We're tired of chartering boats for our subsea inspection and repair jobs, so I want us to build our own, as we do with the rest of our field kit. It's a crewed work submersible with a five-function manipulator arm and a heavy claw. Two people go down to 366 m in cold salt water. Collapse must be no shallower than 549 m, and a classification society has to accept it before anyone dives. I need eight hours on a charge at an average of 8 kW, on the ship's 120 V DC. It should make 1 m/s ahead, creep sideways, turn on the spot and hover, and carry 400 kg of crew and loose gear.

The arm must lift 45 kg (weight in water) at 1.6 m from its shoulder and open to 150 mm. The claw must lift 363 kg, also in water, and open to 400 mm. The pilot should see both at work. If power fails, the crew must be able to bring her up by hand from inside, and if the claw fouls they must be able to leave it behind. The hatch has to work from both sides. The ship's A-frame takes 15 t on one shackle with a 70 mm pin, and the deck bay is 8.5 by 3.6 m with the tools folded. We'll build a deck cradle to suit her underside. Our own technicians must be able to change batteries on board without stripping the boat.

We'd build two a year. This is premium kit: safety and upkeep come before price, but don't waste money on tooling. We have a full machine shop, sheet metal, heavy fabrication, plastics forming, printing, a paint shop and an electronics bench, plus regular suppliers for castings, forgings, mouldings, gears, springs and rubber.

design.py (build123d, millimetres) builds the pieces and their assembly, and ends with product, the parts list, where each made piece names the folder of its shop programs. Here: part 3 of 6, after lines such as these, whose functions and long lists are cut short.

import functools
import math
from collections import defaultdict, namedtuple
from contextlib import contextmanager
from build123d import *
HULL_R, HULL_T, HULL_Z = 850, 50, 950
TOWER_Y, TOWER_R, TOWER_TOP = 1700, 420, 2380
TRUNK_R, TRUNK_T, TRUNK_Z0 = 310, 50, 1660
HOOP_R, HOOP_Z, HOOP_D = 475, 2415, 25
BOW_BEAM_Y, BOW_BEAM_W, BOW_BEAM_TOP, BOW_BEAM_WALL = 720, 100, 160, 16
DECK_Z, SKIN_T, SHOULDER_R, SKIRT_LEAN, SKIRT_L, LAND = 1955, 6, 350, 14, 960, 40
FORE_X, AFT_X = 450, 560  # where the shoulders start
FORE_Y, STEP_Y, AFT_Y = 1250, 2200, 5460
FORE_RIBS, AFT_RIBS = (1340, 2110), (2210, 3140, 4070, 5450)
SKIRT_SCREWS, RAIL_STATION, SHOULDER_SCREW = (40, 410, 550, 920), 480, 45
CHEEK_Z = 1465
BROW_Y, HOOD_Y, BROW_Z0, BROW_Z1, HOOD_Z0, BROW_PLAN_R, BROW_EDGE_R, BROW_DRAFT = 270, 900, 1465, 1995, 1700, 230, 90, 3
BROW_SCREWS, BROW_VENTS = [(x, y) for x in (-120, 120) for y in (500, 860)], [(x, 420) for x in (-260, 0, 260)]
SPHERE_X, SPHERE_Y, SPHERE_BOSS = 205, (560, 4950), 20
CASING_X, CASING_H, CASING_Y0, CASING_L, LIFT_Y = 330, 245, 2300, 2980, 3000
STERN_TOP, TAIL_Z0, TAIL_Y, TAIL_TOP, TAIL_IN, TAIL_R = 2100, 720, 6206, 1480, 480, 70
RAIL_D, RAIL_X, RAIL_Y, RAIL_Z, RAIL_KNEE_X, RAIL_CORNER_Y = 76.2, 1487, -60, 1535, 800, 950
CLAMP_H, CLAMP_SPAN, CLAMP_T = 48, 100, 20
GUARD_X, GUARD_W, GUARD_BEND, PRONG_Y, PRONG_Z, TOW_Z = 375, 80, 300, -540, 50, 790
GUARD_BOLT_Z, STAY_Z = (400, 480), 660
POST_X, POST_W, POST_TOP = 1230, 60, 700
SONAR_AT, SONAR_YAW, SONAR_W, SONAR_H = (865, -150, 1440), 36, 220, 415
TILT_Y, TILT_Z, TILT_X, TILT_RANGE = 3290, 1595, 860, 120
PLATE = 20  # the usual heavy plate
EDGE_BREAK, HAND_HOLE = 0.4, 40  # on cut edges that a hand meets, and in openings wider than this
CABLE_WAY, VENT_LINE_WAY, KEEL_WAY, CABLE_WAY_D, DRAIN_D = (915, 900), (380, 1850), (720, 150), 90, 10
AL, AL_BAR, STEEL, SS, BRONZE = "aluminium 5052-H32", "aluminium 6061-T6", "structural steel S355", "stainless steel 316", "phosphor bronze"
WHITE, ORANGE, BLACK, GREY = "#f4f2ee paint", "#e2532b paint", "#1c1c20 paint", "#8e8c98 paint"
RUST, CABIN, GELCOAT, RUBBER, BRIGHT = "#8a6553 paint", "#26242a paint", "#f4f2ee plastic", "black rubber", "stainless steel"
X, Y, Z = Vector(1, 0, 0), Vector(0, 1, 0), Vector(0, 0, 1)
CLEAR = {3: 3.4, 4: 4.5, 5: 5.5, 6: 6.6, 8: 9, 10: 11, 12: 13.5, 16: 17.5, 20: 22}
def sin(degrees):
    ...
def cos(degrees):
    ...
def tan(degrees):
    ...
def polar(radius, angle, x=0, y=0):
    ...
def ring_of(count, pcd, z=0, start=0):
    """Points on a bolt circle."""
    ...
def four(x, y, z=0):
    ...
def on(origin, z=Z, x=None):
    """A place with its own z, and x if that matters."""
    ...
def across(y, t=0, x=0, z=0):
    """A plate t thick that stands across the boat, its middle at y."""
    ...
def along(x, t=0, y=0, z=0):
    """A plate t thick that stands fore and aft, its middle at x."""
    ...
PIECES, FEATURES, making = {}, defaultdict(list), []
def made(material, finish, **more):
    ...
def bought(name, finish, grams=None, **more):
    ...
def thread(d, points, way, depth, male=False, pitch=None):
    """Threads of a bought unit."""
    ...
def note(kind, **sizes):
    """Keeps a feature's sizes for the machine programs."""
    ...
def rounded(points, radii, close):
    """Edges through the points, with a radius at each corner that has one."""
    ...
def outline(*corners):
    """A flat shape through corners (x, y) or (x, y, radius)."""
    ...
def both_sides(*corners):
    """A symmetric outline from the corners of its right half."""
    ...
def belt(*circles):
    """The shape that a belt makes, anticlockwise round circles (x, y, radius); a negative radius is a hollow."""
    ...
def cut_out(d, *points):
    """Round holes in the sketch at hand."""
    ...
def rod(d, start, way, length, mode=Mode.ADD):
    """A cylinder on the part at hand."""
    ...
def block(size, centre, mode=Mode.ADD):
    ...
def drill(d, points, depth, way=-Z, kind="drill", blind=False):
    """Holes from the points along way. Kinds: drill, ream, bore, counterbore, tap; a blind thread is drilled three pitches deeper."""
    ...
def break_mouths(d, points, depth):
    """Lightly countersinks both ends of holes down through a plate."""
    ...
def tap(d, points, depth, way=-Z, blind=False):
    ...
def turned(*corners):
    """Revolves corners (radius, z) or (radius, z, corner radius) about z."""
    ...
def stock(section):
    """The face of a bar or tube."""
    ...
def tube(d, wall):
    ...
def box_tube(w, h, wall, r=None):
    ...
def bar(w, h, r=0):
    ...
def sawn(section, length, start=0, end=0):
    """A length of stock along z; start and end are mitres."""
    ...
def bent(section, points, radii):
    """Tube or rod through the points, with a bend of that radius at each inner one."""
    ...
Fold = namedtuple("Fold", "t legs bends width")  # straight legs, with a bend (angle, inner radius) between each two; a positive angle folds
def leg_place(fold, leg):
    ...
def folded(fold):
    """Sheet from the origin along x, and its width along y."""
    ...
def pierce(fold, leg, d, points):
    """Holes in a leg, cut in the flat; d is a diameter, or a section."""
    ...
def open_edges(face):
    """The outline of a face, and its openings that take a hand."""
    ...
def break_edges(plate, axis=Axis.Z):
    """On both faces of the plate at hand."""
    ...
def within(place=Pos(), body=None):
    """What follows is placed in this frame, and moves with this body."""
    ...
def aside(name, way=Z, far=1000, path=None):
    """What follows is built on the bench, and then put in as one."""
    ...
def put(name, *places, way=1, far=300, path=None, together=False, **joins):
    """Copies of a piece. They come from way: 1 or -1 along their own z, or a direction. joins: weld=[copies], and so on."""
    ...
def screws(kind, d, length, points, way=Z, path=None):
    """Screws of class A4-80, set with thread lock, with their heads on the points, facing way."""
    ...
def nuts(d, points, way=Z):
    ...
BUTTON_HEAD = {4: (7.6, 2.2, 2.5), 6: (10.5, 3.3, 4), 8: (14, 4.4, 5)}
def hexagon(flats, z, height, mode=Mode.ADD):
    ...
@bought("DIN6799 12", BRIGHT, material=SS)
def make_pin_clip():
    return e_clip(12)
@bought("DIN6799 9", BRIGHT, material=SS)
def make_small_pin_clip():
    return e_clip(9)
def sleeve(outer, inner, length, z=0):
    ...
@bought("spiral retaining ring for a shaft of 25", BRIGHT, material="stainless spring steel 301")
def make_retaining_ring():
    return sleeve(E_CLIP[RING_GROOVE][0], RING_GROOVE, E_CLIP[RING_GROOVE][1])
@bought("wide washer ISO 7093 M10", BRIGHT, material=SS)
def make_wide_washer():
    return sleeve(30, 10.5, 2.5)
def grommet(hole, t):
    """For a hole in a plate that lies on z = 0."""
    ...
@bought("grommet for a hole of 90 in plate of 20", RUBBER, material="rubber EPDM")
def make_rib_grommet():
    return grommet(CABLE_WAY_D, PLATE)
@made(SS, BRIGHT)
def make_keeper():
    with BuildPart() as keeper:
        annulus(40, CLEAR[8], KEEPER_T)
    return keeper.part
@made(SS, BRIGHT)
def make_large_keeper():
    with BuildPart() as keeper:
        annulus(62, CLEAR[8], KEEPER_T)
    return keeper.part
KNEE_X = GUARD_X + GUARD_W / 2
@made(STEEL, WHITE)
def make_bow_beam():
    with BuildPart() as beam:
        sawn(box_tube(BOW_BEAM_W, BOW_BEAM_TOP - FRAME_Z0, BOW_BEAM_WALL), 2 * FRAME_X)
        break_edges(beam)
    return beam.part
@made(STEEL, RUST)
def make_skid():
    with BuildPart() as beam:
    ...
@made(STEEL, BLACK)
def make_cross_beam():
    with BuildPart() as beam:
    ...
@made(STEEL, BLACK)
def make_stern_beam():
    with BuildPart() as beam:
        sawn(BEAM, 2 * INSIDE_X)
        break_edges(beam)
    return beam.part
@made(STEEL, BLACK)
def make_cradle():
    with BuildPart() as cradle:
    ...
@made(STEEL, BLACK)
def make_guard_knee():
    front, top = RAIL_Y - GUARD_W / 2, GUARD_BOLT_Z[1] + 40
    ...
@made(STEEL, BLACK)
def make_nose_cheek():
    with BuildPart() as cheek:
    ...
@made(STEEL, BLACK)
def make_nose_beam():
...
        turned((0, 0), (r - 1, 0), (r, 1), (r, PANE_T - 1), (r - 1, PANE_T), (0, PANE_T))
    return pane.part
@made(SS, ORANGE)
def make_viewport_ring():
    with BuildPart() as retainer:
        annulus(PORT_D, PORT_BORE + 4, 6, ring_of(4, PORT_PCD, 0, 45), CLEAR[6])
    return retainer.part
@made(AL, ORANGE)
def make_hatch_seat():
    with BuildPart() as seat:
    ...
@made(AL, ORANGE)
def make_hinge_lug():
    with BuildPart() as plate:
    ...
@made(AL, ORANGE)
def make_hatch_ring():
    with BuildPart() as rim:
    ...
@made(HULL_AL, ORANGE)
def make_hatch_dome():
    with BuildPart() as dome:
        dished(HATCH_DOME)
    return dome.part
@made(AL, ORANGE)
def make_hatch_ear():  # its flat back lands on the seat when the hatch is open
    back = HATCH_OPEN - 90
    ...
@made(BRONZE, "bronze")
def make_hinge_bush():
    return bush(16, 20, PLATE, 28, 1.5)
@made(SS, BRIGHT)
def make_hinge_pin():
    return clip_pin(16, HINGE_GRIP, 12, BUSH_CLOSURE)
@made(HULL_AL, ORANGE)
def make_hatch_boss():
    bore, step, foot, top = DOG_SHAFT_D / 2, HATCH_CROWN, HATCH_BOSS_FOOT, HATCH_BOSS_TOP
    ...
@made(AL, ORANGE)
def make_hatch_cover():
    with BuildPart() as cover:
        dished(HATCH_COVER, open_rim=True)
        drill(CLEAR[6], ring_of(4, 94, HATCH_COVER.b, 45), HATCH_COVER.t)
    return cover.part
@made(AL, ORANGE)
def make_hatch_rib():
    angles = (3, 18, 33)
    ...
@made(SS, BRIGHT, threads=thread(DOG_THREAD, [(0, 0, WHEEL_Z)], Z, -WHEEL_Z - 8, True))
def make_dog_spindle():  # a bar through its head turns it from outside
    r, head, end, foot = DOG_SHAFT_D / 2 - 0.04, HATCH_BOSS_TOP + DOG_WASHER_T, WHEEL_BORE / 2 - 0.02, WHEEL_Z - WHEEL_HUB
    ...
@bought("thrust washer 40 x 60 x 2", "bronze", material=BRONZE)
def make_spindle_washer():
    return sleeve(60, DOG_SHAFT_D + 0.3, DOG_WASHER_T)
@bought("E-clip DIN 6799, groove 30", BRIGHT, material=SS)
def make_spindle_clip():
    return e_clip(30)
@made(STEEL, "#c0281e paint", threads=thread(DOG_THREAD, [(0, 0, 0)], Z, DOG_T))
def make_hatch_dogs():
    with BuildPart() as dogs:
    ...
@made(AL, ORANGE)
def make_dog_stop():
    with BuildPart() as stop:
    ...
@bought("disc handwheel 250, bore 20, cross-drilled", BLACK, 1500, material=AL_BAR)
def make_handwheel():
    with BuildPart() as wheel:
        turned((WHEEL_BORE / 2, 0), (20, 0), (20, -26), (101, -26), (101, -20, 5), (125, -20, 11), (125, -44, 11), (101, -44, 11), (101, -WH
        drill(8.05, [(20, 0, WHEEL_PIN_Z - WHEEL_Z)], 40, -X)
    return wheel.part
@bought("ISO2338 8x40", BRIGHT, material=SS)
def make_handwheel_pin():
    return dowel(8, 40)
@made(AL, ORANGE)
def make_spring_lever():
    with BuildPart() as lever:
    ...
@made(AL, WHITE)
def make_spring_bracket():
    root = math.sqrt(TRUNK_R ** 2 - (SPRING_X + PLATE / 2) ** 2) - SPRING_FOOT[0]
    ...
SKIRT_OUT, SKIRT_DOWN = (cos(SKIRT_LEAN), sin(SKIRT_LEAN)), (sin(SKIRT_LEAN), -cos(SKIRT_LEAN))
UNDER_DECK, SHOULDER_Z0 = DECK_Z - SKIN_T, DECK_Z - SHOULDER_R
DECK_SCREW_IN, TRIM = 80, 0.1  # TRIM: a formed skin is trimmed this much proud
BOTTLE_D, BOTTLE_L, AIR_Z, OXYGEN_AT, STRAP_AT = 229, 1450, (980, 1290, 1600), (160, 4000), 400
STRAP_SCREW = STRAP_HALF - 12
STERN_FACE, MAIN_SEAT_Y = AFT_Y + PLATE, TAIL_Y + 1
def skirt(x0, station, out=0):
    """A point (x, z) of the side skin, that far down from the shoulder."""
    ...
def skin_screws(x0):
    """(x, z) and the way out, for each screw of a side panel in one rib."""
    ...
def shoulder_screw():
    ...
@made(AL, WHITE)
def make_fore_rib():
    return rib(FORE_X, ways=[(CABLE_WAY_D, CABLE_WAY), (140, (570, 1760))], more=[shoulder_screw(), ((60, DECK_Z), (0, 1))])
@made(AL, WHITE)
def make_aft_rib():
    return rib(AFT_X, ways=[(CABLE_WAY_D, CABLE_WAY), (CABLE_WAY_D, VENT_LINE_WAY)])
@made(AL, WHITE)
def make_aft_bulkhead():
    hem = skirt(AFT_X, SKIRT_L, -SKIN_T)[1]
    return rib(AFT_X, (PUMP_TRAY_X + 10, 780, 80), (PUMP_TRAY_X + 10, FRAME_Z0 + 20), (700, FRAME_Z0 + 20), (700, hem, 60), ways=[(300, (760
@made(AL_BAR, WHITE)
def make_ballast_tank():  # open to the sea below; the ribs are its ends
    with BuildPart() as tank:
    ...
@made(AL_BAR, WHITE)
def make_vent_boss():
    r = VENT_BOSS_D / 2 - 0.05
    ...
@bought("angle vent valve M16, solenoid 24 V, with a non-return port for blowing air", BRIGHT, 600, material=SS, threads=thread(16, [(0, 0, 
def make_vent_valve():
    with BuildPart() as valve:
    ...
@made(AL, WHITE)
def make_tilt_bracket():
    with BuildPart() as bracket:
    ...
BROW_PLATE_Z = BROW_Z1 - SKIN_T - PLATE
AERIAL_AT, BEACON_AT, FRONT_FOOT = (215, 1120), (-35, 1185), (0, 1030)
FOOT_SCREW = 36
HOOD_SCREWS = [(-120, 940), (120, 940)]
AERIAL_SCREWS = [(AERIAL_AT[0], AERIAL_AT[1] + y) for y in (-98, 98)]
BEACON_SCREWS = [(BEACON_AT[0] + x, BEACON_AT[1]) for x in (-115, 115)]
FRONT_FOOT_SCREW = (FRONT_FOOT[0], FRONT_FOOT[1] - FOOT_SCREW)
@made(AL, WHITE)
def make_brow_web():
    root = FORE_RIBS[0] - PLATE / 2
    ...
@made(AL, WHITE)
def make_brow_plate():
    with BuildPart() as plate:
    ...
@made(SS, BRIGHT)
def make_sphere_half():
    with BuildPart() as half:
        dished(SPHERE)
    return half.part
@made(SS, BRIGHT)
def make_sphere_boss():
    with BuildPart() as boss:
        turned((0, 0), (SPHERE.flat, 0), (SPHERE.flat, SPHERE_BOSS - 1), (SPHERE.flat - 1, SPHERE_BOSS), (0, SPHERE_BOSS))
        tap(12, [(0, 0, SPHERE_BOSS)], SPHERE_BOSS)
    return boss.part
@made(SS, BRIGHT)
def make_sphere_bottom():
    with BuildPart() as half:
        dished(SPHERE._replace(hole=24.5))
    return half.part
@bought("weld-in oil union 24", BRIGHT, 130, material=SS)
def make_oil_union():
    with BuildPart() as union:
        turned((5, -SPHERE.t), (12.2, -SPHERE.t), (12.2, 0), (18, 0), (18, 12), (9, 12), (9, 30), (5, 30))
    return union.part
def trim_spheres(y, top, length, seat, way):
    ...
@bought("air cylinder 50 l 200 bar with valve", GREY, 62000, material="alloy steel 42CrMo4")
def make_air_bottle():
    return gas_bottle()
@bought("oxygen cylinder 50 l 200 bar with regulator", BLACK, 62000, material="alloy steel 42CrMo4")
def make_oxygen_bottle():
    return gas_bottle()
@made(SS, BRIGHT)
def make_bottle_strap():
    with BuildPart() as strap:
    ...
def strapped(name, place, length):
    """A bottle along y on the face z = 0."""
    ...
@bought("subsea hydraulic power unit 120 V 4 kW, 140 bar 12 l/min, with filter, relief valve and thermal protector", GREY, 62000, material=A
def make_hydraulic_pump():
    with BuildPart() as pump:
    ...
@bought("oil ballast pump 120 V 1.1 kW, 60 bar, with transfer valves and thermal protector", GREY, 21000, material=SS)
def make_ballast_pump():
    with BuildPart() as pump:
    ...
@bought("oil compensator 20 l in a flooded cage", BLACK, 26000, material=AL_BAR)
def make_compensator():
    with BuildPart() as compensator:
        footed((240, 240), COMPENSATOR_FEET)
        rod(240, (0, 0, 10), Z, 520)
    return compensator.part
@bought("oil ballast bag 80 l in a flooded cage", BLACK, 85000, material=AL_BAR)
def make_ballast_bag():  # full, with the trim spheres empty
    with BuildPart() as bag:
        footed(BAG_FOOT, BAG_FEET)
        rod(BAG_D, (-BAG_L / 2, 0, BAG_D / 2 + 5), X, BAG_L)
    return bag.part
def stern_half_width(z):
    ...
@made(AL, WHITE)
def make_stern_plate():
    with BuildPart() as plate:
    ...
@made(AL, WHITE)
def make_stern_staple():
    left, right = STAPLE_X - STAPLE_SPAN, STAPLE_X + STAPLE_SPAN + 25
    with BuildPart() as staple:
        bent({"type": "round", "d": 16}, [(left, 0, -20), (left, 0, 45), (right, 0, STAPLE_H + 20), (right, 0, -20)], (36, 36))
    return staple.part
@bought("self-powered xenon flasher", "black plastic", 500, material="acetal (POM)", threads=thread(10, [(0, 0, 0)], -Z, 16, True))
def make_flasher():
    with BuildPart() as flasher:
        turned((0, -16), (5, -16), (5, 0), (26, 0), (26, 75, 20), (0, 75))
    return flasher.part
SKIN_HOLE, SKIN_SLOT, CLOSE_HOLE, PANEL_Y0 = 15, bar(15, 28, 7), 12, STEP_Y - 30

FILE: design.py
def stepped_screw(d, length):
    head, key = 2.5 * d, BUTTON_HEAD[d][2]
    with BuildPart() as screw:
        turned((0, -SKIN_T - length), (d / 2, -SKIN_T - length), (d / 2, -SKIN_T), (d / 2 + 1, -SKIN_T), (d / 2 + 1, 0), (head / 2, 0), (head / 2, 1.2), (head / 4, d / 2), (0, d / 2))
        hexagon(key, 1, d, Mode.SUBTRACT)
    return screw.part


@bought("shoulder screw M8x11, shoulder 10 x 6, wide head", BRIGHT, material=SS, threads=thread(8, [(0, 0, -SKIN_T)], -Z, 11, True))
def make_skin_screw():
    return stepped_screw(8, 11)


@bought("shoulder screw M6x9, shoulder 8 x 6, wide head", BRIGHT, material=SS, threads=thread(6, [(0, 0, -SKIN_T)], -Z, 9, True))
def make_screen_screw():
    return stepped_screw(6, 9)


@bought("spacer sleeve 14 x 8.4 x 6", BRIGHT, material=SS)
def make_skin_sleeve():
    return sleeve(14, 8.4, SKIN_T, -SKIN_T)


@made(SS, BRIGHT)
def make_flange_sleeve():
    return sleeve(22, 12, MAIN_SEAT_Y - TAIL_Y + SKIN_T)


def panel_fold(width):
    return Fold(SKIN_T, (LAND, SKIRT_L), ((SKIRT_LEAN - 90, SHOULDER_R - SKIN_T),), width)


def side_panel(width, ribs, actuator=None):
    fold = panel_fold(width)
    with BuildPart() as panel:
        folded(fold)
        for y in ribs:
            hole = SKIN_HOLE if not actuator else CLOSE_HOLE if y == ribs[-1] else SKIN_SLOT
            pierce(fold, 0, hole, [(LAND / 2, y)])
            pierce(fold, 1, hole, [(s, y) for s in SKIRT_SCREWS])
        if actuator:
            pierce(fold, 1, 150, [((skirt(AFT_X, 0)[1] - TILT_Z) / cos(SKIRT_LEAN), actuator)])
        else:
            (x, z), (i, k) = shoulder_screw()
            drill(SKIN_HOLE, [(x - FORE_X + LAND, y, z - UNDER_DECK) for y in ribs], SKIN_T + 0.5, Vector(-i, 0, -k))
    return panel.part


@made("ASA", GELCOAT)
def make_fore_panel():
    return side_panel(STEP_Y - FORE_Y, [y - FORE_Y for y in FORE_RIBS])


@made("ASA", GELCOAT)
def make_port_panel():
    return side_panel(AFT_Y - PANEL_Y0, [y - PANEL_Y0 for y in AFT_RIBS], TILT_Y - PANEL_Y0)


@made("ASA", GELCOAT)
def make_starboard_panel():
    return side_panel(AFT_Y - PANEL_Y0, [AFT_Y - y for y in AFT_RIBS], AFT_Y - TILT_Y)


def cheek_side(inset, bottom):
    """The corners of the fore body's side, from its top down to bottom."""
    x, z = skirt(0, 0, -inset)
    top = DECK_Z - inset
    return [(0, top), (x - (top - z) * tan(SKIRT_LEAN), top, SHOULDER_R - inset), (x + (z - bottom) * tan(SKIRT_LEAN), bottom)]


@made("ASA", GELCOAT)
def make_cheek():
    with BuildPart() as cheek:
        revolve(Plane.XZ * outline(*cheek_side(0, CHEEK_Z), *reversed(cheek_side(SKIN_T, CHEEK_Z))), Axis.Z, 90)
    return cheek.part


BROW_X = FORE_X - 2


def brow_body(inset=0, below=0, half_length=1000):
    """The brow as a solid; it runs on aft, and below its hem."""
    grow = below * tan(BROW_DRAFT) - inset / cos(BROW_DRAFT)
    with BuildPart() as body:
        with BuildSketch(Plane.XY.offset(BROW_Z0 - below)), Locations((0, BROW_Y + half_length)):
            RectangleRounded(2 * (BROW_X + grow), 2 * (half_length + grow), BROW_PLAN_R + grow)
        extrude(amount=BROW_Z1 - inset - BROW_Z0 + below, taper=BROW_DRAFT)
        fillet(body.edges().group_by(Axis.Z)[-1], BROW_EDGE_R - inset)
    return body.part


@made("ASA", GELCOAT)
def make_brow():
    with BuildPart() as brow:
        add(brow_body())
        add(brow_body(SKIN_T, 10), mode=Mode.SUBTRACT)
        split(bisect_by=Plane((0, HOOD_Y, 0), z_dir=-Y))
        drill(CLOSE_HOLE, [(*p, BROW_Z1) for p in BROW_SCREWS], SKIN_T)
        drill(60, [(*p, BROW_Z1) for p in BROW_VENTS], SKIN_T)
    return brow.part


HOOD_FLAT = BROW_X - (BROW_Z1 - BROW_Z0) * tan(BROW_DRAFT) - BROW_EDGE_R * tan(45 - BROW_DRAFT / 2)
HOOD_WALL = BROW_Z1 - BROW_EDGE_R - HOOD_Z0
HOOD = Fold(SKIN_T, (HOOD_WALL, 2 * HOOD_FLAT, HOOD_WALL), ((BROW_DRAFT - 90, BROW_EDGE_R - SKIN_T),) * 2, FORE_Y - HOOD_Y - 1)


@made("ASA", GELCOAT)
def make_brow_hood():
    with BuildPart() as hood:
        folded(HOOD)
        pierce(HOOD, 1, SKIN_HOLE, [(x + HOOD_FLAT, y - HOOD_Y - 1) for x, y in [*HOOD_SCREWS, *AERIAL_SCREWS, *BEACON_SCREWS, FRONT_FOOT_SCREW]])
    return hood.part

def tail_body(inset=0, over=0):
    """The tail as a solid; over runs it on, forward and down."""
    length = TAIL_Y - STERN_FACE
    with BuildPart() as body:
        block((3400, length - inset + over, 1800 + over), (0, (TAIL_Y - inset + STERN_FACE - over) / 2, TAIL_Z0 + 900 - over / 2))
        faces = [((0, STERN_FACE, STERN_TOP), Vector(0, STERN_TOP - TAIL_TOP, length))]
        faces += [((side * stern_half_width(TAIL_Z0), STERN_FACE, TAIL_Z0), Vector(side, TAIL_IN / length, tan(SKIRT_LEAN))) for side in (-1, 1)]
        for point, out in faces:
            split(bisect_by=Plane(Vector(point) - out.normalized() * inset, z_dir=-out))
        fillet([e for e in body.edges() if e.center().Y > STERN_FACE + 1 and e.center().Z > TAIL_Z0 + 1], TAIL_R - inset)
    return body.part


@made("ASA", GELCOAT)
def make_tail_fairing():
    with BuildPart() as tail:
        add(tail_body())
        add(tail_body(SKIN_T, 20), mode=Mode.SUBTRACT)
        split(bisect_by=Plane((0, STERN_FACE + 1, 0), z_dir=Y))
        drill(CLOSE_HOLE, [(x, TAIL_Y, z) for x, z in TRANSOM_SCREWS], SKIN_T, -Y)
        drill(24, [(x, TAIL_Y, HULL_Z + z) for x, z, _ in ring_of(4, MAIN_FLANGE_PCD, 0, 45)], SKIN_T, -Y)
        drill(60, [(0, TAIL_Y, HULL_Z - MAIN_PLUG_R)], SKIN_T, -Y)
    return tail.part


LEG_X, LEG_SPREAD = 385, 176  # where the legs stand, and how far each leans


def leg_foot(angle):
    return LEG_X, TOWER_Y - HOOP_R * cos(angle) + math.sqrt(LEG_SPREAD ** 2 - (LEG_X - HOOP_R * sin(angle)) ** 2)


LEG_FEET = [(30, leg_foot(30), 90), (110, leg_foot(110), -90)]  # angle on the hoop from the bow, foot, and where its screw lies


@made(AL, WHITE)
def make_fore_deck():
    with BuildPart() as deck:
        with BuildSketch():
            add(outline((0.5, FORE_Y), (FORE_X - LAND - 1, FORE_Y), (FORE_X - LAND - 1, STEP_Y), (0.5, STEP_Y)))
            cut_out(2 * TRUNK_R + 6, (0, TOWER_Y))
            cut_out(CLEAR[8], *((x, y) for x in (60, FORE_X - DECK_SCREW_IN) for y in FORE_RIBS))
        extrude(amount=SKIN_T)
        break_edges(deck)
        tap(6, [(*polar(FOOT_SCREW, angle, *foot), SKIN_T) for _, foot, angle in LEG_FEET], SKIN_T)
    return deck.part


CASING_SCREWS = [(side * (CASING_X + 26), CASING_Y0 + 90 + k * 700) for side in (-1, 1) for k in range(5)]
DECK_WAY_D, DECK_WAY_Y, CASING_WAY_D, CASING_WAY = 80, 5050, 45, (200, 45)  # for cables
COWL_AT = [(side * 232, y) for side in (-1, 1) for y in (3400, 4000, 4700)]


@made(AL, ORANGE)
def make_aft_deck():
    with BuildPart() as deck:
        with BuildSketch():
            add(both_sides((AFT_X - LAND - 1, STEP_Y), (AFT_X - LAND - 1, AFT_Y)))
            add(both_sides((48, LIFT_Y - 150, 6), (48, LIFT_Y + 122, 6)), mode=Mode.SUBTRACT)
            cut_out(CLEAR[8], *((side * (AFT_X - DECK_SCREW_IN), y) for side in (-1, 1) for y in AFT_RIBS))
            cut_out(CLEAR[12], *((x, SPHERE_Y[1]) for x in (-SPHERE_X, SPHERE_X)))
            cut_out(DECK_WAY_D, (0, DECK_WAY_Y))
        extrude(amount=SKIN_T)
        break_edges(deck)
        tap(6, [(*p, SKIN_T) for p in CASING_SCREWS], SKIN_T)
        tap(6, [(side * OXYGEN_AT[0] + x, OXYGEN_AT[1] + y, SKIN_T) for side in (-1, 1) for x, y, _ in four(STRAP_SCREW, STRAP_AT)], SKIN_T)
    return deck.part


CASING_R, CASING_T = 40, 3
CASING_FLAT = CASING_X - CASING_R - CASING_T
CASING_WALL = CASING_H - CASING_R - 2 * CASING_T - 4
CASING = Fold(CASING_T, (36, CASING_WALL, 2 * CASING_FLAT, CASING_WALL, 36), ((90, 4), (-90, CASING_R), (-90, CASING_R), (90, 4)), CASING_L)


@made(AL, ORANGE)
def make_deck_casing():
    with BuildPart() as casing:
        folded(CASING)
        pierce(CASING, 0, bar(7, 11, 3), [(14, y - CASING_Y0) for x, y in CASING_SCREWS if x < 0])
        pierce(CASING, 4, bar(7, 11, 3), [(22, y - CASING_Y0) for x, y in CASING_SCREWS if x > 0])
        pierce(CASING, 2, bar(110, 260, 20), [(CASING_FLAT, LIFT_Y - CASING_Y0)])
        pierce(CASING, 2, CLEAR[8], [(CASING_FLAT + x, y - CASING_Y0) for x, y in COWL_AT])
        left, *_, right = casing.edges().filter_by(Axis.Y).group_by(Axis.X)
        opening = [edge for face in casing.faces().filter_by(Axis.Z).sort_by(Axis.Z)[-2:] for edge in open_edges(face)[1].edges()]
        chamfer([*left, *right, *opening], EDGE_BREAK)  # its ends are welded shut
    return casing.part


@made(AL, ORANGE)
def make_casing_end():
    with BuildPart() as end:
        with BuildSketch():
            add(both_sides((CASING_X, 0), (CASING_X, CASING_H, CASING_R + CASING_T)))
            cut_out(CASING_WAY_D, *((x, CASING_WAY[1]) for x in (-CASING_WAY[0], 0, CASING_WAY[0])))
        extrude(amount=CASING_T)
        break_edges(end)
    return end.part


@bought("grommet for a hole of 80 in plate of 6", RUBBER, material="rubber EPDM")
def make_deck_grommet():
    return grommet(DECK_WAY_D, SKIN_T)


@bought("grommet for a hole of 45 in sheet of 3", RUBBER, material="rubber EPDM")
def make_casing_grommet():
    return grommet(CASING_WAY_D, CASING_T)


@made(AL_BAR, "#f09a80 paint")
def make_casing_knob():
    with BuildPart() as knob:
        turned((0, 0), (52, 0), (52, 48, 42), (0, 48))
        tap(8, [(0, 0, 0)], 18, Z, blind=True)
    return knob.part


def tread(length):
    with BuildPart() as mat:
        with BuildSketch():
            RectangleRounded(130, length, 8)
        extrude(amount=3)
    return mat.part


@made("rubber EPDM", "#3c3846 rubber")
def make_deck_tread():
    return tread(660)


@made("rubber EPDM", "#3c3846 rubber")
def make_brow_tread():
    return tread(330)


SCREEN = Fold(SKIN_T, (0, 0), ((SCREEN_ARC, TOWER_R - SKIN_T),), TOWER_TOP - DECK_Z + 8)


@made("acrylic", "clear")
def make_tower_screen():
    with BuildPart() as screen:
        folded(SCREEN)
        for angle in SCREEN_SCREWS:
            out = Vector(sin(angle), 0, -cos(angle))
            drill(10, [Vector(0, SCREEN.width - PLATE, TOWER_R) + out * TOWER_R], SKIN_T + 0.5, -out)
    return screen.part


HOOP_ARC, LEG_D, LEG_FOOT_T = 290, 24, 6


@made(AL, WHITE)
def make_tower_hoop():
    with BuildPart() as hoop:
        note("hoop", section=tube(HOOP_D, 3), radius=HOOP_R, angle=HOOP_ARC)
        revolve(Plane.XZ * Pos(HOOP_R, 0) * stock(tube(HOOP_D, 3)), Axis.Z, HOOP_ARC)
    return hoop.part


def leg_ends(angle, foot, deck):
    return Vector(*foot, deck + LEG_FOOT_T), Vector(HOOP_R * sin(angle), TOWER_Y - HOOP_R * cos(angle), HOOP_Z - HOOP_D / 2)


def tower_leg(foot, top):
    with BuildPart() as leg:
        sawn(tube(LEG_D, 3), (top - foot).length, *[(top - foot).get_angle(Z)] * 2)
    return leg.part


@made(AL, WHITE)
def make_tower_leg():
    return tower_leg(*leg_ends(*LEG_FEET[0][:2], DECK_Z))


@made(AL, WHITE)
def make_tower_front_leg():
    return tower_leg(*leg_ends(0, FRONT_FOOT, BROW_Z1))


@made(AL, WHITE)
def make_tower_foot():
    with BuildPart() as foot:
        with BuildSketch():
            add(belt((0, 0, 20), (FOOT_SCREW, 0, 12)))
            cut_out(CLEAR[6], (FOOT_SCREW, 0))
        extrude(amount=LEG_FOOT_T)
    return foot.part


@bought("VHF aerial on an underwater telephone transducer, 9 and 27 kHz", GELCOAT, 3200, material="acetal (POM)")
def make_aerial():
    with BuildPart() as aerial:
        turned((0, 0), (86, 0), (86, 8), (56, 240, 60), (8, 310), (4, 530), (0, 530))
        extrude(stock(bar(30, 220, 10)), 8)
        drill(CLEAR[8], [(x - AERIAL_AT[0], y - AERIAL_AT[1], 8) for x, y in AERIAL_SCREWS], 8)
    return aerial.part


@bought("acoustic tracking beacon with its own cells", GELCOAT, 3500, material="acetal (POM)")
def make_beacon():
    with BuildPart() as beacon:
        extrude(stock(bar(200, 100, 12)), 125)
        extrude(stock(bar(256, 40, 10)), 8)
        drill(CLEAR[8], [(x - BEACON_AT[0], 0, 8) for x, _ in BEACON_SCREWS], 8)
    return beacon.part


def fasten_panel(side, x0, sleeved):
    """sleeved: for each rib, the stations where a foot of the rail or the sonar is bolted through."""
    stations = skin_screws(x0) + [shoulder_screw()] * (x0 == FORE_X)
    for name in ("Skin screw", "Skin sleeve"):
        put(name, *(on((side * x, y, z), (side * i, 0, k)) for y, feet in sleeved.items() for n, ((x, z), (i, k)) in enumerate(stations) if (n in feet) == (name == "Skin sleeve")), far=20)


def fit_skin():
    trim_spheres(SPHERE_Y[0], BROW_PLATE_Z, 25, PLATE - 12.5, -Y)
    with aside("aft deck", path=[Z * 240, Y * 120, Z * 900]):
        deck = put("Aft deck", Pos(0, 0, UNDER_DECK))
        put("Deck grommet", Pos(0, DECK_WAY_Y, UNDER_DECK), far=30, snap=deck)
        trim_spheres(SPHERE_Y[1], UNDER_DECK, 20, SKIN_T, -Z)
    screws("Button screw", 8, 20, [(side * (AFT_X - DECK_SCREW_IN), y, DECK_Z) for side in (-1, 1) for y in AFT_RIBS])
    fit_hatch_strut()
    put("Lift eye", along(0, LIFT_EYE_T, LIFT_Y), way=Z)
    screws("Bolt", 20, 110, [(LIFT_EYE_T / 2 + PLATE, LIFT_Y + y, z) for y, z in LIFT_BOLTS], X)
    nuts(20, [(-LIFT_EYE_T / 2 - PLATE, LIFT_Y + y, z) for y, z in LIFT_BOLTS], -X)
    for side in (-1, 1):
        strapped("Oxygen bottle", Pos(side * OXYGEN_AT[0], OXYGEN_AT[1], DECK_Z), 10)
    with aside("deck casing", path=[Y * 15, Z * 700]):
        casing = put("Deck casing", Pos(-CASING_X - 40, CASING_Y0, DECK_Z))
        front = put("Casing end", across(CASING_Y0, z=DECK_Z), weld=casing)
        put("Casing grommet", *(across(CASING_Y0, 0, side * CASING_WAY[0], DECK_Z + CASING_WAY[1]) for side in (-1, 1)), far=30, snap=front)
        put("Casing end", across(CASING_Y0 + CASING_L + CASING_T, z=DECK_Z), way=-1, weld=casing)
        put("Casing knob", *(Pos(*p, DECK_Z + CASING_H) for p in COWL_AT))
        screws("Button screw", 8, 16, [(*p, DECK_Z + CASING_H - CASING_T) for p in COWL_AT], -Z)
    screws("Button screw", 6, 10, [(*p, DECK_Z + CASING_T) for p in CASING_SCREWS])
    put("Deck tread", *(Pos(side * 447, y, DECK_Z) for side in (-1, 1) for y in (2675, 3605, 4425, 5095)), glue=deck)
    for side, name in ((-1, "starboard"), (1, "port")):
        put("Fore deck", Pos(0, 0, UNDER_DECK) if side > 0 else Pos(0, 0, DECK_Z) * Rot(0, 180, 0), way=X * side, far=800)
        screws("Button screw", 8, 20, [(side * x, y, DECK_Z) for x in (60, FORE_X - DECK_SCREW_IN) for y in FORE_RIBS])
        turn = Rot(0, 0, 90 - 90 * side)
        with aside(name + " bow fairing", Vector(side, 0, 0.3), 600):
            panel = put("Fore panel", Pos(side * (FORE_X - LAND), FORE_Y if side > 0 else STEP_Y, UNDER_DECK) * turn)
            put("Cheek", Pos(side * FORE_X, FORE_Y - TRIM, 0) * Rot(0, 0, -135 + 45 * side), way=-Y, glue=panel)
        fasten_panel(side, FORE_X, {FORE_RIBS[0]: (4, 5)[:1 + (side > 0)], FORE_RIBS[1]: ()})
        put(name.capitalize() + " panel", Pos(side * (AFT_X - LAND), PANEL_Y0 if side > 0 else AFT_Y, UNDER_DECK) * turn, way=X * side, far=700)
        fasten_panel(side, AFT_X, {y: (2, 3) if y in RAIL_RIBS else () for y in AFT_RIBS})
    put("Tail fairing", way=Y, far=900)
    put("Skin screw", *(on((x, TAIL_Y + TRIM, z), Y) for x, z in TRANSOM_SCREWS), far=20)
    hood = put("Brow hood", Pos(-HOOD_FLAT, HOOD_Y + 1, BROW_Z1 - SKIN_T) * leg_place(HOOD, 1).inverse(), way=Z, far=310)
    brow = put("Brow", far=700)
    put("Skin screw", *(Pos(*p, BROW_Z1 + TRIM) for p in BROW_SCREWS), *(Pos(*p, BROW_Z1) for p in HOOD_SCREWS), far=20)
    put("Skin sleeve", *(Pos(*p, BROW_Z1) for p in (*AERIAL_SCREWS, *BEACON_SCREWS, FRONT_FOOT_SCREW)), far=20)
    put("Brow tread", *(Pos(side * 268, 715, BROW_Z1 + TRIM) for side in (-1, 1)), glue=brow)
    put("Brow tread", Pos(-268, 1075, BROW_Z1), glue=hood)
    with within(Pos(0, TOWER_Y, DECK_Z + 2)):
        for start, side in zip(SCREEN_STARTS, (-1, 1)):
            put("Tower screen", Rot(0, 0, start) * on((TOWER_R, 0, 0), -X, -Y), path=[Z * 6, X * (side * 600)])
        put("Screen screw", *(on((*polar(TOWER_R, a), SCREEN.width - PLATE), polar(1, a)) for a in TOWER_SCREWS), far=20)
    put("Beacon", Pos(*BEACON_AT, BROW_Z1), far=150)
    screws("Button screw", 8, 30, [(*p, BROW_Z1 + 8) for p in BEACON_SCREWS])
    legs = [("Tower front leg", 0, FRONT_FOOT, -90, BROW_Z1)] + [("Tower leg", side * a, (side * x, y), turn, DECK_Z) for side in (-1, 1) for a, (x, y), turn in LEG_FEET]
    with aside("tower guard", Z, 800):
        hoop = put("Tower hoop", Pos(0, TOWER_Y, HOOP_Z) * Rot(0, 0, 270 - HOOP_ARC / 2))
        for name, angle, at, turn, deck in legs:
            foot, top = leg_ends(angle, at, deck)
            leg = put(name, on(foot, top - foot, -Z), way=-Z, weld=hoop)
            put("Tower foot", Pos(*at, deck) * Rot(0, 0, turn), way=-Z, weld=leg)
    for _, _, at, turn, deck in legs:
        screws("Button screw", 6, 12 if deck == DECK_Z else 25, [(*polar(FOOT_SCREW, turn, *at), deck + LEG_FOOT_T)])
    put("Aerial", Pos(*AERIAL_AT, BROW_Z1), path=[Z * 5, -Y * 400])
    screws("Button screw", 8, 30, [(*p, BROW_Z1 + 8) for p in AERIAL_SCREWS])


# ================================================================ guards and bow rail
GUARD_TOP, GUARD_CAP_T, GUARD_SLEEVE_D = RAIL_Z - CLAMP_H - 15, 15, 22
RAIL_RIBS = (AFT_RIBS[0], AFT_RIBS[2])
RAIL_FOOT_T, SLEEVE_D = 8, 88.9
RAIL_REACH = (RAIL_X - skirt(AFT_X, RAIL_STATION)[0]) / cos(SKIRT_LEAN)
RAIL_SIDE_Z = skirt(AFT_X, RAIL_STATION, RAIL_REACH)[1]
RAIL_BUTT_Y = 1900
RAIL_HALF = [(RAIL_KNEE_X, RAIL_Y, RAIL_Z), (RAIL_X, RAIL_CORNER_Y, RAIL_SIDE_Z), (RAIL_X, RAIL_BUTT_Y, RAIL_SIDE_Z)]
RAIL_POINTS, RAIL_BENDS = [(-x, y, z) for x, y, z in reversed(RAIL_HALF)] + RAIL_HALF, (160, 600, 600, 160)
RAIL_PATH = Wire(rounded(RAIL_POINTS, (0, *RAIL_BENDS, 0), False))
CLAMP_SCREWS = [(x, 0, 0) for x in (-CLAMP_SPAN / 2, CLAMP_SPAN / 2)]
FOOT_THREADS = thread(8, CLAMP_SCREWS, Z, 15)
POST_FACE = BOW_BEAM_Y + (BOW_BEAM_W - POST_W) / 2
STAY_FROM, STAY_TO = Vector(KNEE_X, RAIL_Y, STAY_Z), Vector(POST_X, POST_FACE - 10, STAY_Z)
STAY_ANGLE = (STAY_TO - STAY_FROM).get_angle(X)


@made(STEEL, BLACK)
def make_guard_bar():
    with BuildPart() as guard:
        bent(box_tube(GUARD_W, GUARD_W, 5, 10), [(0, RAIL_Y, GUARD_TOP), (0, RAIL_Y, PRONG_Z), (0, PRONG_Y, PRONG_Z)], (GUARD_BEND,))
        drill(GUARD_SLEEVE_D + 0.2, [(GUARD_W / 2, RAIL_Y, z) for z in GUARD_BOLT_Z], GUARD_W, -X)
    return guard.part


@made(STEEL, BLACK)
def make_guard_sleeve():  # takes the bolt's squeeze across the tube
    with BuildPart() as spacer:
        sawn(tube(GUARD_SLEEVE_D, 4), GUARD_W)
    return spacer.part


@made(STEEL, BLACK)
def make_guard_cap():
    with BuildPart() as cap:
        with BuildSketch():
            RectangleRounded(CLAMP_SPAN + 30, GUARD_W, 10)
        extrude(amount=GUARD_CAP_T)
        tap(8, [(x, 0, GUARD_CAP_T) for x, _, _ in CLAMP_SCREWS], GUARD_CAP_T)
    return cap.part


@made(STEEL, BLACK)
def make_tow_bar():
    with BuildPart() as tow:
        sawn(box_tube(50, 50, 5), 2 * GUARD_X - GUARD_W)
    return tow.part


@made(SS, BRIGHT)
def make_tow_eye():
    with BuildPart() as eye:
        with BuildSketch():
            add(belt((0, 22, 0), (-50, -25, 36), (0, -22, 0)))
            cut_out(34, (-50, -25))
        extrude(amount=12)
    return eye.part


@made(STEEL, BLACK)
def make_guard_stay():
    with BuildPart() as stay:
        sawn(box_tube(36, 60, 4), (STAY_TO - STAY_FROM).length, STAY_ANGLE, STAY_ANGLE - 90)
        drill(DRAIN_D, [(0, 30, 60)], 60, -Y)
    return stay.part


@made(STEEL, BLACK)
def make_stay_foot():
    with BuildPart() as foot:
        with BuildSketch():
            add(both_sides((35, STAY_BOLTS[0] - 20, 8), (35, STAY_Z + 38, 8)))
        extrude(amount=10)
        drill(CLEAR[8], [(0, z, 10) for z in STAY_BOLTS], 10)
    return foot.part


@made(SS, ORANGE)
def make_bow_rail():
    with BuildPart() as rail:
        bent(tube(RAIL_D, 3), RAIL_POINTS, RAIL_BENDS)
    return rail.part


@made(SS, ORANGE)
def make_side_rail():
    length = RAIL_RIBS[1] - RAIL_BUTT_Y
    with BuildPart() as rail:
        bent(tube(RAIL_D, 3), [(0, 0, 0), (0, 0, length), (RAIL_REACH - RAIL_FOOT_T, 0, length)], (160,))
    return rail.part


@made(SS, ORANGE)
def make_rail_sleeve():
    with BuildPart() as sleeve:
        sawn(tube(SLEEVE_D, 6.35), 200)
    return sleeve.part


@made(SS, WHITE)
def make_rail_strut():
    with BuildPart() as strut:
        sawn(box_tube(40, 60, 4), RAIL_REACH - RAIL_FOOT_T - SLEEVE_D / 2)
        drill(DRAIN_D, [(20, 0, RAIL_REACH - RAIL_FOOT_T - SLEEVE_D / 2 - 20)], 40, -X)
    return strut.part


@made(SS, WHITE)
def make_rail_foot():
    with BuildPart() as foot:
        with BuildSketch():
            RectangleRounded(180, 100, 20)
            cut_out(CLEAR[8], *((s - RAIL_STATION, 0) for s in SKIRT_SCREWS[1:3]))
        extrude(amount=RAIL_FOOT_T)
    return foot.part


BRACE_D, BRACE_SCREW, BRACE_FOOT_T = 33.7, 55, 6
BRACE_FOOT = skirt(FORE_X, SKIRT_SCREWS[-1] - BRACE_SCREW, BRACE_FOOT_T)
BRACE = Vector(RAIL_X - BRACE_FOOT[0], 0, RAIL_SIDE_Z - BRACE_FOOT[1])
BRACE_Y = FORE_RIBS[0]


@made(SS, WHITE)
def make_rail_brace():
    with BuildPart() as brace:
        sawn(tube(BRACE_D, 2.6), BRACE.length - 32, BRACE.get_angle(X) - SKIRT_LEAN)
        drill(RAIL_D, [(0, BRACE_D / 2, BRACE.length)], BRACE_D, -Y)
    return brace.part


@made(SS, WHITE)
def make_brace_foot():
    with BuildPart() as foot:
        with BuildSketch():
            add(belt((0, 0, 30), (BRACE_SCREW, 0, 14)))
            cut_out(CLEAR[8], (BRACE_SCREW, 0))
        extrude(amount=BRACE_FOOT_T)
    return foot.part


def rail_saddle():
    with BuildPart() as clamp:
        with BuildSketch():
            add(both_sides((CLAMP_SPAN / 2 + 12, 1), (CLAMP_SPAN / 2 + 12, CLAMP_H, 4)))
            cut_out(RAIL_D, (0, 0))
        extrude(amount=CLAMP_T)
        drill(CLEAR[8], [(x, CLAMP_H, CLAMP_T / 2) for x, _, _ in CLAMP_SCREWS], CLAMP_H - 1, -Y)
    return clamp.part


@made(AL_BAR, "black anodised aluminium")
def make_rail_clamp():
    return rail_saddle()


@made(SS, ORANGE)
def make_rail_pad():  # welded on, for what would twist a clamp round the rail
    return rail_saddle()


def rail_seat(x, way, y=None):
    """Where a clamp on the rail carries something: z toward way, y along the rail."""
    if y:
        point, tangent = Vector(x, y, RAIL_SIDE_Z), Y
    else:
        low, high = 0, 1
        for _ in range(30):
            middle = (low + high) / 2
            low, high = (middle, high) if (RAIL_PATH @ middle).X < x else (low, middle)
        point, tangent = RAIL_PATH @ low, RAIL_PATH % low
    out = (way - tangent * way.dot(tangent)).normalized()
    return on(point + out * CLAMP_H, out, tangent.cross(out))

def clamped(seat, name=None):
    with within(seat * Pos(0, 0, -CLAMP_H)):
        if name:
            put("Rail clamp", across(0, CLAMP_T), way=Z, far=60)
            put(name, Pos(0, 0, CLAMP_H), far=30)
            for lens in [name + " lens"] if name + " lens" in PIECES else []:
                put(lens, Pos(0, 0, CLAMP_H), far=30, together=True)
        put("Rail clamp", Rot(0, 180, 0) * across(0, CLAMP_T), way=-Z, far=60)
        screws("Cap screw", 8, 110, [(x, 0, -CLAMP_H) for x, _, _ in CLAMP_SCREWS], -Z)


# Things on the rail: the clamp's seat, the middle of the unit, and where it looks
Mount = namedtuple("Mount", "seat centre aim")
GEAR = {
    "Yellow lamp": Mount(rail_seat(-290, Z), (-305, -65, 1765), (0.55, -0.75, -0.25)),
    "Orange camera": Mount(rail_seat(-590, -Z), (-580, -80, 1375), (-0.12, -1, -0.1)),
    "Altimeter": Mount(rail_seat(0, -Z), (0, -70, 1415), (1, 0, 0)),
    "Compass": Mount(rail_seat(255, -Y), (255, -155, 1535), (0, -1, 0)),
    "Flood lamp": Mount(on((530, RAIL_Y, RAIL_Z + CLAMP_H + 15), Z, Y), (530, -225, 1625), (-0.05, -0.8, -0.6)),
    "Black lamp": Mount(rail_seat(-930, -Z), (-920, 130, 1365), (0.7, -0.7, -0.15)),
    "Junction box": Mount(on((640, RAIL_Y + 120, RAIL_Z + CLAMP_H), -Z, X), (640, -20, 1365), (0, -1, 0)),
    "Valve pack": Mount(rail_seat(-RAIL_X, Z, 1400), (-1188, 1400, 1470), (1, 0, 0)),
}
ON_BRACKET, ON_CLAMPS = ("Flood lamp", "Junction box"), ("Yellow lamp", "Orange camera", "Altimeter", "Black lamp")
ON_PADS = [(name, GEAR[name].seat) for name in ("Compass", "Valve pack")] + [("Cleat", rail_seat(side * RAIL_X, Z, RAIL_RIBS[1] - 200)) for side in (-1, 1)]


def unit_place(name):
    mount = GEAR[name]
    return mount.seat.inverse() * on(mount.centre, mount.aim)


def rail_unit(name, *profile, stalk=24):
    """A lamp or camera with its foot; the profile is turned about its line of sight."""
    place = unit_place(name)
    block((CLAMP_SPAN + 24, 30, 15), (0, 0, 7.5))
    if stalk:
        rod(stalk, (0, 0, 14), place.position - Z * 14, (place.position - Z * 14).length)
    if profile:
        revolve(place * (Plane.XZ * outline(*profile)), Axis(place.position, Plane(place).z_dir))
    drill(8, CLAMP_SCREWS, 15, Z)


def lens(name, d, z):
    with BuildPart() as glass:
        place = unit_place(name)
        rod(d, (place * Pos(0, 0, z)).position, Plane(place).z_dir, 8)
    return glass.part


YELLOW_LAMP, ORANGE_CAMERA, FLOOD_LAMP = "subsea spot lamp 120 V 250 W", "subsea TV camera 24 V", "subsea flood lamp 120 V 500 W"


@bought(YELLOW_LAMP, "#e2b23c paint", 3800, material=AL_BAR, threads=FOOT_THREADS)
def make_yellow_lamp():
    with BuildPart() as lamp:
        rail_unit("Yellow lamp", (0, -135), (16, -135), (16, -95), (72, -80, 40), (72, 10), (84, 10), (84, 30), (76, 30), (76, 42), (84, 42), (80, 82, 10), (48, 82), (48, 72), (0, 72), stalk=34)
    return lamp.part


@bought(YELLOW_LAMP, "#40382c plastic", 150, material="glass")
def make_yellow_lamp_lens():
    return lens("Yellow lamp", 96, 72)


@bought(ORANGE_CAMERA, "#d5482a paint", 5200, material=AL_BAR, threads=FOOT_THREADS)
def make_orange_camera():
    with BuildPart() as camera:
        rail_unit("Orange camera", (0, -170), (62, -170, 12), (62, 60), (82, 60), (82, 120, 14), (50, 120), (50, 106), (0, 106), stalk=30)
    return camera.part


@bought(ORANGE_CAMERA, "#2c3448 plastic", 150, material="glass")
def make_orange_camera_lens():
    return lens("Orange camera", 100, 106)


@bought("acoustic transponder and altimeter 24 V", "#22346e paint", 4600, material=AL_BAR, threads=FOOT_THREADS)
def make_altimeter():
    with BuildPart() as altimeter:
        rail_unit("Altimeter", (0, -245), (46, -245, 6), (46, -205), (41, -205), (41, 165), (46, 165), (46, 225, 6), (14, 225), (14, 250), (0, 250), stalk=28)
    return altimeter.part


@bought("fluxgate compass with a low-light camera 24 V", "#b4b2bc paint", 2400, material=AL_BAR, threads=FOOT_THREADS)
def make_compass():
    with BuildPart() as compass:
        block((100, 140, 55), (0, 0, 42.5))
        up = unit_place("Compass").position + (GEAR["Compass"].seat.inverse() * Pos(GEAR["Compass"].seat.position + Z * 82)).position
        block((66, 66, 50), (up.X, 20, 45))
        rod(36, (up.X, 20, 70), Z, 12)
        rail_unit("Compass", stalk=0)
    return compass.part


@bought(FLOOD_LAMP, WHITE, 2600, material=AL_BAR, threads=FOOT_THREADS)
def make_flood_lamp():
    with BuildPart() as lamp:
        rail_unit("Flood lamp", (0, -105), (30, -105, 6), (30, -45), (86, 55), (86, 62), (80, 62), (66, 34), (0, 34), stalk=22)
    return lamp.part


@bought(FLOOD_LAMP, "#9a98a2 plastic", 200, material="glass")
def make_flood_lamp_lens():
    return lens("Flood lamp", 132, 34)


@bought("subsea lamp 120 V 250 W with a stills flash", BLACK, 4200, material=AL_BAR, threads=FOOT_THREADS)
def make_black_lamp():
    flash = GEAR["Black lamp"].seat.inverse() * on((-945, 150, 1275), (0.75, -0.3, 0.45))
    with BuildPart() as lamp:
        rod(76, (flash * Pos(0, 0, -80)).position, Plane(flash).z_dir, 160)
        rail_unit("Black lamp", (0, -95), (20, -95), (48, -60, 10), (48, 40), (56, 40), (56, 75), (44, 75), (44, 66), (0, 66))
    return lamp.part


@bought("pressure-proof junction box for lamps and sensors, 120 V 20 A", BLACK, 3500, material=AL_BAR, threads=FOOT_THREADS)
def make_junction_box():
    with BuildPart() as box:
        rail_unit("Junction box", (0, -110), (55, -110, 8), (55, 60), (62, 60), (62, 80, 4), (0, 80), stalk=30)
    return box.part


@bought("oil-filled hydraulic valve pack 24 V, ten solenoid valves with load holding and port reliefs, and an unloading valve", "#d8d2d6 paint", 26000, material=AL_BAR, threads=FOOT_THREADS)
def make_valve_pack():
    place = unit_place("Valve pack")
    with BuildPart() as pack:
        block((70, 30, 130), (0.14 * place.position.X, 0, 80))
        for k in range(5):
            rod(26, (place * Pos(0, 0, 20 + 42 * k)).position, Z, 135)
        rail_unit("Valve pack", (0, -232), (100, -232), (100, -214), (84, -214), (84, 214), (100, 214), (100, 232), (0, 232), stalk=0)
    return pack.part


@bought("mooring cleat 280", WHITE, 1600, material=AL_BAR, threads=FOOT_THREADS)
def make_cleat():
    with BuildPart() as cleat:
        block((CLAMP_SPAN + 24, 40, 15), (0, 0, 7.5))
        for x in (-24, 24):
            rod(26, (x, 0, 15), Z, 40)
        revolve(Pos(0, 0, 58) * outline((-140, 0), (-140, 9, 6), (0, 19, 300), (140, 9, 6), (140, 0)), Axis((0, 0, 58), X))
        drill(8, CLAMP_SCREWS, 15, Z)
    return cleat.part


# ---------------------------------------------------------------- sonar
SONAR = Pos(*SONAR_AT) * Rot(0, 0, SONAR_YAW)
SONAR_CLAMP_X, SONAR_LID_T, SONAR_PCD, SONAR_STRUT = 445, 10, 110, box_tube(56, 30, 4)
STRUT_AT = polar(SHOULDER_R + SONAR_STRUT["h"] / 2, SHOULDER_SCREW, FORE_X, SHOULDER_Z0)
STRUT_Y = SONAR_AT[1] + 130
SONAR_SCREWS = ring_of(3, SONAR_PCD, 0, 30)


def sonar_point(x, y):
    return tuple((SONAR * Pos(x, y)).position)[:2]


@made(AL_BAR, WHITE)
def make_sonar_box():
    with BuildPart() as housing:
        sawn(box_tube(SONAR_W, SONAR_W, 5, 6), SONAR_H)
        break_edges(housing)
    return housing.part


@made(AL, WHITE)
def make_sonar_lid():
    half = SONAR_W / 2
    with BuildPart() as lid:
        with BuildSketch():
            add(outline(sonar_point(-half, -half), sonar_point(half, -half), sonar_point(half, half), (STRUT_AT[0] + 50, STRUT_Y), (STRUT_AT[0] - 40, STRUT_Y), sonar_point(-half, half)))
        extrude(amount=SONAR_LID_T)
        break_edges(lid)
        for d, places in ((30, [(0, 0, 0)]), (CLEAR[8], SONAR_SCREWS)):
            holes = [(*sonar_point(x, y), SONAR_LID_T) for x, y, _ in places]
            drill(d, holes, SONAR_LID_T)
            break_mouths(d, holes, SONAR_LID_T)
    return lid.part


@made(AL, WHITE)
def make_sonar_bracket():
    half, x = SONAR_W / 2, SONAR_CLAMP_X
    with BuildPart() as bracket:
        with BuildSketch():
            add(outline((x - 18, RAIL_Y - 66, 8), sonar_point(10 - half, half), sonar_point(0, half), (x + 280, RAIL_Y + 140, 20), (x + 120, RAIL_Y + 140, 15), (x + 80, RAIL_Y + 66, 30), (x - 18, RAIL_Y + 66, 8)))
        extrude(amount=15)
        break_edges(bracket)
        tap(8, [(x, RAIL_Y + y, 15) for y, _, _ in CLAMP_SCREWS], 15)
        drill(CLEAR[8], [(*tuple((GEAR[name].seat * Pos(p)).position)[:2], 15) for name in ON_BRACKET for p in CLAMP_SCREWS], 15)
    return bracket.part


@made(AL_BAR, WHITE)
def make_sonar_strut():
    length = FORE_RIBS[0] + 30 - STRUT_Y
    with BuildPart() as strut:
        sawn(SONAR_STRUT, length)
        break_edges(strut)
        drill(16, [(0, SONAR_STRUT["h"] / 2, 30)], 8, -Y)
        drill(CLEAR[8], [(0, -SONAR_STRUT["h"] / 2, 30)], 8, Y)
    return strut.part


@bought("scanning sonar 160 kHz 24 V", RUBBER, 14000, material="acetal (POM)", threads=thread(8, SONAR_SCREWS, -Z, 24))
def make_sonar():
    with BuildPart() as sonar:
        turned((0, 0), (75, 0), (75, 10 - SONAR_H), (92, 10 - SONAR_H), (92, -SONAR_H - 75), (98, -SONAR_H - 75), (98, -SONAR_H - 105), (86, -SONAR_H - 105), (72, -SONAR_H - 205, 35), (0, -SONAR_H - 205))
        drill(8, SONAR_SCREWS, 24)
    return sonar.part


PAN_AT, PAN_AIM = (1175, 520, 610), (-0.83, -0.42, -0.33)
PAN_FACE = POST_X + POST_W / 2
PAN_CAMERA = "subsea survey camera 24 V on a pan-and-tilt head"
PAN_SCREWS = [(PAN_FACE, BOW_BEAM_Y + BOW_BEAM_W / 2, z) for z in PAN_BOLTS]


@bought(PAN_CAMERA, "#2a2a32 paint", 12000, material=AL_BAR, threads=thread(8, PAN_SCREWS, X, 16))
def make_camera_head():
    x, y = PAN_FACE, PAN_SCREWS[0][1]
    with BuildPart() as head:
        block((90, 110, 130), (x + 45, y, 435))
        rod(110, (x + 56, y + 20, 435), -Y, 230)
        rod(60, (x + 56, y - 160, 435), Z, 190)
        rod(34, (x + 60, y - 150, 500), (0.85, 0.1, 0.4), 160)
        rod(130, Vector(PAN_AT) - Vector(PAN_AIM).normalized() * 300, PAN_AIM, 600, Mode.SUBTRACT)
        drill(8, PAN_SCREWS, 16, X)
    return head.part


@bought(PAN_CAMERA, "#6c6c82 paint", 11000, material=AL_BAR)
def make_survey_camera():
    place = on(PAN_AT, PAN_AIM)
    with BuildPart() as camera:
        profile = outline((0, -300), (65, -300, 8), (65, 290), (55, 290), (55, 275), (0, 275))
        revolve(place * (Plane.XZ * profile), Axis(PAN_AT, PAN_AIM))
    return camera.part


def fit_guards():
    with aside("guards", -Y, 1000):
        bars = put("Guard bar", Pos(-GUARD_X, 0, 0), Pos(GUARD_X, 0, 0))
        for side, guard in zip((-1, 1), bars):
            put("Guard cap", Pos(side * GUARD_X, RAIL_Y, GUARD_TOP) * Rot(0, 0, 90), weld=[guard])
            put("Guard sleeve", *(along(side * GUARD_X, GUARD_W, RAIL_Y, z) for z in GUARD_BOLT_Z), far=100, weld=[guard])
        tow = put("Tow bar", on((GUARD_W / 2 - GUARD_X, RAIL_Y, TOW_Z), X, Y), way=-Y, weld=bars)
        put("Tow eye", along(0, 12, RAIL_Y - 25, TOW_Z), way=-Y, weld=tow)
        stay = put("Guard stay", on(STAY_FROM, STAY_TO - STAY_FROM, Y), way=X, weld=bars[1:])
        put("Stay foot", across(POST_FACE, x=POST_X), way=Y, weld=stay)
    for side in (-1, 1):
        screws("Bolt", 12, 120, [(side * (KNEE_X + PLATE), RAIL_Y, z) for z in GUARD_BOLT_Z], X * side)
        nuts(12, [(side * (KNEE_X - GUARD_W), RAIL_Y, z) for z in GUARD_BOLT_Z], -X * side)
    screws("Bolt", 8, 20, [(POST_X, POST_FACE - 10, z) for z in STAY_BOLTS], -Y)
    put("Camera head", way=X, far=500)
    put("Survey camera", way=X, far=500, together=True)
    screws("Bolt", 8, 70, [(x - POST_W, y, z) for x, y, z in PAN_SCREWS], -X)

def fit_rail():
    seats = [rail_seat(x, -Z) for x in (-GUARD_X, GUARD_X)]
    put("Rail clamp", *(seat * Pos(0, 0, -CLAMP_H) * across(0, CLAMP_T) for seat in seats), way=Z)
    feet, toes = [], []
    with aside("rail", Z, 1500):
        rail = put("Bow rail")
        for side in (-1, 1):
            out = Vector(side * SKIRT_OUT[0], 0, SKIRT_OUT[1])
            joint_at = Vector(side * RAIL_X, RAIL_RIBS[0], RAIL_SIDE_Z)
            with aside(f"side rail {side + 2}", Y):
                aft = put("Side rail", on((joint_at.X, RAIL_BUTT_Y, joint_at.Z), Y, -out), weld=rail)
                sleeve = put("Rail sleeve", on(joint_at - Y * 100, Y), way=-1, far=450, weld=aft)
            strut = put("Rail strut", on(joint_at - out * (SLEEVE_D / 2), -out, Z), weld=sleeve)
            for y, carried in zip(RAIL_RIBS, (strut, aft)):
                feet.append(on(Vector(side * RAIL_X, y, RAIL_SIDE_Z) - out * RAIL_REACH, out, Z))
                put("Rail foot", feet[-1], way=-1, weld=carried)
            root = Vector(side * BRACE_FOOT[0], BRACE_Y, BRACE_FOOT[1])
            brace = put("Rail brace", on(root, (side * BRACE.X, 0, BRACE.Z), Z), way=-1, weld=rail)
            toes.append(on(root - out * BRACE_FOOT_T, out, -Z))
            put("Brace foot", toes[-1], way=-1, weld=brace)
        for (_, seat), carrier in zip(ON_PADS, (*rail, *rail, "Side rail-1", "Side rail-2")):
            with within(seat * Pos(0, 0, -CLAMP_H)):
                put("Rail pad", across(0, CLAMP_T), way=Z, far=60, weld=[carrier])
        for name, seat in ON_PADS:
            with within(seat):
                put(name, far=30)
                screws("Cap screw", 8, 60, [(x, 0, 1 - CLAMP_H) for x, _, _ in CLAMP_SCREWS], -Z)
    screws("Bolt", 8, 30, [foot * Pos(s - RAIL_STATION, 0, RAIL_FOOT_T) for foot in feet for s in SKIRT_SCREWS[1:3]])
    screws("Bolt", 8, 30, [toe * Pos(BRACE_SCREW, 0, BRACE_FOOT_T) for toe in toes])
    for seat in seats:
        clamped(seat)
    seat = rail_seat(SONAR_CLAMP_X, Z)
    put("Rail clamp", seat * Pos(0, 0, -CLAMP_H) * across(0, CLAMP_T), way=Z)
    top = SONAR_AT[2] + SONAR_H
    with aside("sonar", Z, 800):
        housing = put("Sonar box", SONAR)
        lid = put("Sonar lid", Pos(0, 0, top), weld=housing)
        put("Sonar bracket", Pos(0, 0, RAIL_Z + CLAMP_H), way=-X, weld=housing)
        out = Vector(cos(SHOULDER_SCREW), 0, sin(SHOULDER_SCREW))
        put("Sonar strut", on((STRUT_AT[0], FORE_RIBS[0] + 30, STRUT_AT[1]), -Y, out.cross(-Y)), way=Y, weld=lid)
        put("Sonar", SONAR * Pos(0, 0, SONAR_H), way=-Z, far=500)
        screws("Cap screw", 8, 30, [SONAR * Pos(x, y, SONAR_H + SONAR_LID_T) for x, y, _ in SONAR_SCREWS])
        with within(GEAR["Flood lamp"].seat):
            put("Flood lamp")
            put("Flood lamp lens", together=True)
            screws("Cap screw", 8, 25, [(x, 0, -15) for x, _, _ in CLAMP_SCREWS], -Z)
    clamped(seat)
    screws("Cap screw", 8, 30, [Vector(STRUT_AT[0], FORE_RIBS[0], STRUT_AT[1]) + out * (SONAR_STRUT["wall"] - SONAR_STRUT["h"] / 2)], out, path=[out * 60])
    with within(GEAR["Junction box"].seat):
        put("Junction box")
        screws("Cap screw", 8, 25, [(x, 0, -15) for x, _, _ in CLAMP_SCREWS], -Z)
    for name in ON_CLAMPS:
        clamped(GEAR[name].seat, name)


Motor = namedtuple("Motor", "od bore length rotor stack shaft bearing screw seal prop_d hub_d hub_l pin pitch root")  # pitch: in diameters; root: a blade's thickness there
AUX = Motor(140, 114, 220, 70, 140, 25, (52, 15), 6, (40, 7), 296, 64, 60, 6, 0.66, 18)  # 3.7 kW at 1500 rpm, for 1.3 kN
MAIN = Motor(220, 188, 290, 130, 200, 35, (72, 17), 8, (55, 8), 610, 110, 120, 10, 0.6, 24)  # 7.5 kW at 600 rpm, for 2.8 kN at 1 m/s
BOND = 0.1  # for the retaining compound round stator and shaft
SPIGOT, SHIELD_T, PROP_GAP, BLADES, BLADE_ARC = 22, 14, 30, 4, 56
AUX_DUCT_D, AUX_DUCT_L, MAIN_DUCT_D, MAIN_DUCT_T, MAIN_DUCT_L = 340, 130, 640, 10, 220
MAIN_FLANGE_D, MAIN_FLANGE_T = 284, 22
ANODISED = "black anodised aluminium"


def shield_screws(m, z=0):
    return ring_of(4, (m.od + m.bore) / 2, z, 45 if m is AUX else 0)


def motor_housing(m):
    r, bore, end = m.od / 2, m.bore / 2, m.length / 2
    with BuildPart() as housing:
        turned((bore + 0.6, -end), (r - 0.5, -end), (r, 0.5 - end), (r, end - 0.5), (r - 0.5, end), (bore + 0.6, end), (bore, end - 2), (bore, 2 - end))
        for side in (-1, 1):
            tap(m.screw, shield_screws(m, side * end), 2 * m.screw + 4, Z * -side, blind=True)
    return housing.part


def shield_spigot(m, depth):
    """From the bearing's pocket out over the spigot, with the O-ring's groove, to the flange; the flange bears at z = 0."""
    r, pocket = m.bore / 2 - 0.03, m.bearing[0] / 2
    return [(pocket - 8, depth - SPIGOT), (pocket, depth - SPIGOT), (pocket, 0.5 - SPIGOT), (pocket + 0.5, -SPIGOT), (r - 1, -SPIGOT), (r, 1 - SPIGOT), (r, -13), (m.bore / 2 - 2.4, -13), (m.bore / 2 - 2.4, -9), (r, -9), (r, 0), (m.od / 2, 0)]


def tail_shield(m):
    seal, width = m.seal
    with BuildPart() as shield:
        turned(*shield_spigot(m, m.bearing[1]), (m.od / 2, SHIELD_T - 1), (m.od / 2 - 1, SHIELD_T), (seal / 2 + 0.5, SHIELD_T), (seal / 2, SHIELD_T - 0.5), (seal / 2, SHIELD_T - width), (min(seal / 2 - 2, m.bearing[0] / 2 - 8), SHIELD_T - width),
               *([(seal / 2 - 2, m.bearing[1] - SPIGOT)] if seal / 2 - 2 < m.bearing[0] / 2 - 8 else []))
        drill(CLEAR[m.screw], shield_screws(m, SHIELD_T), SHIELD_T)
    return shield.part


def nose_recess(m):
    floor = m.bearing[1] + 3 - SPIGOT
    return [(0, floor), (m.bearing[0] / 2 - 8, floor)]
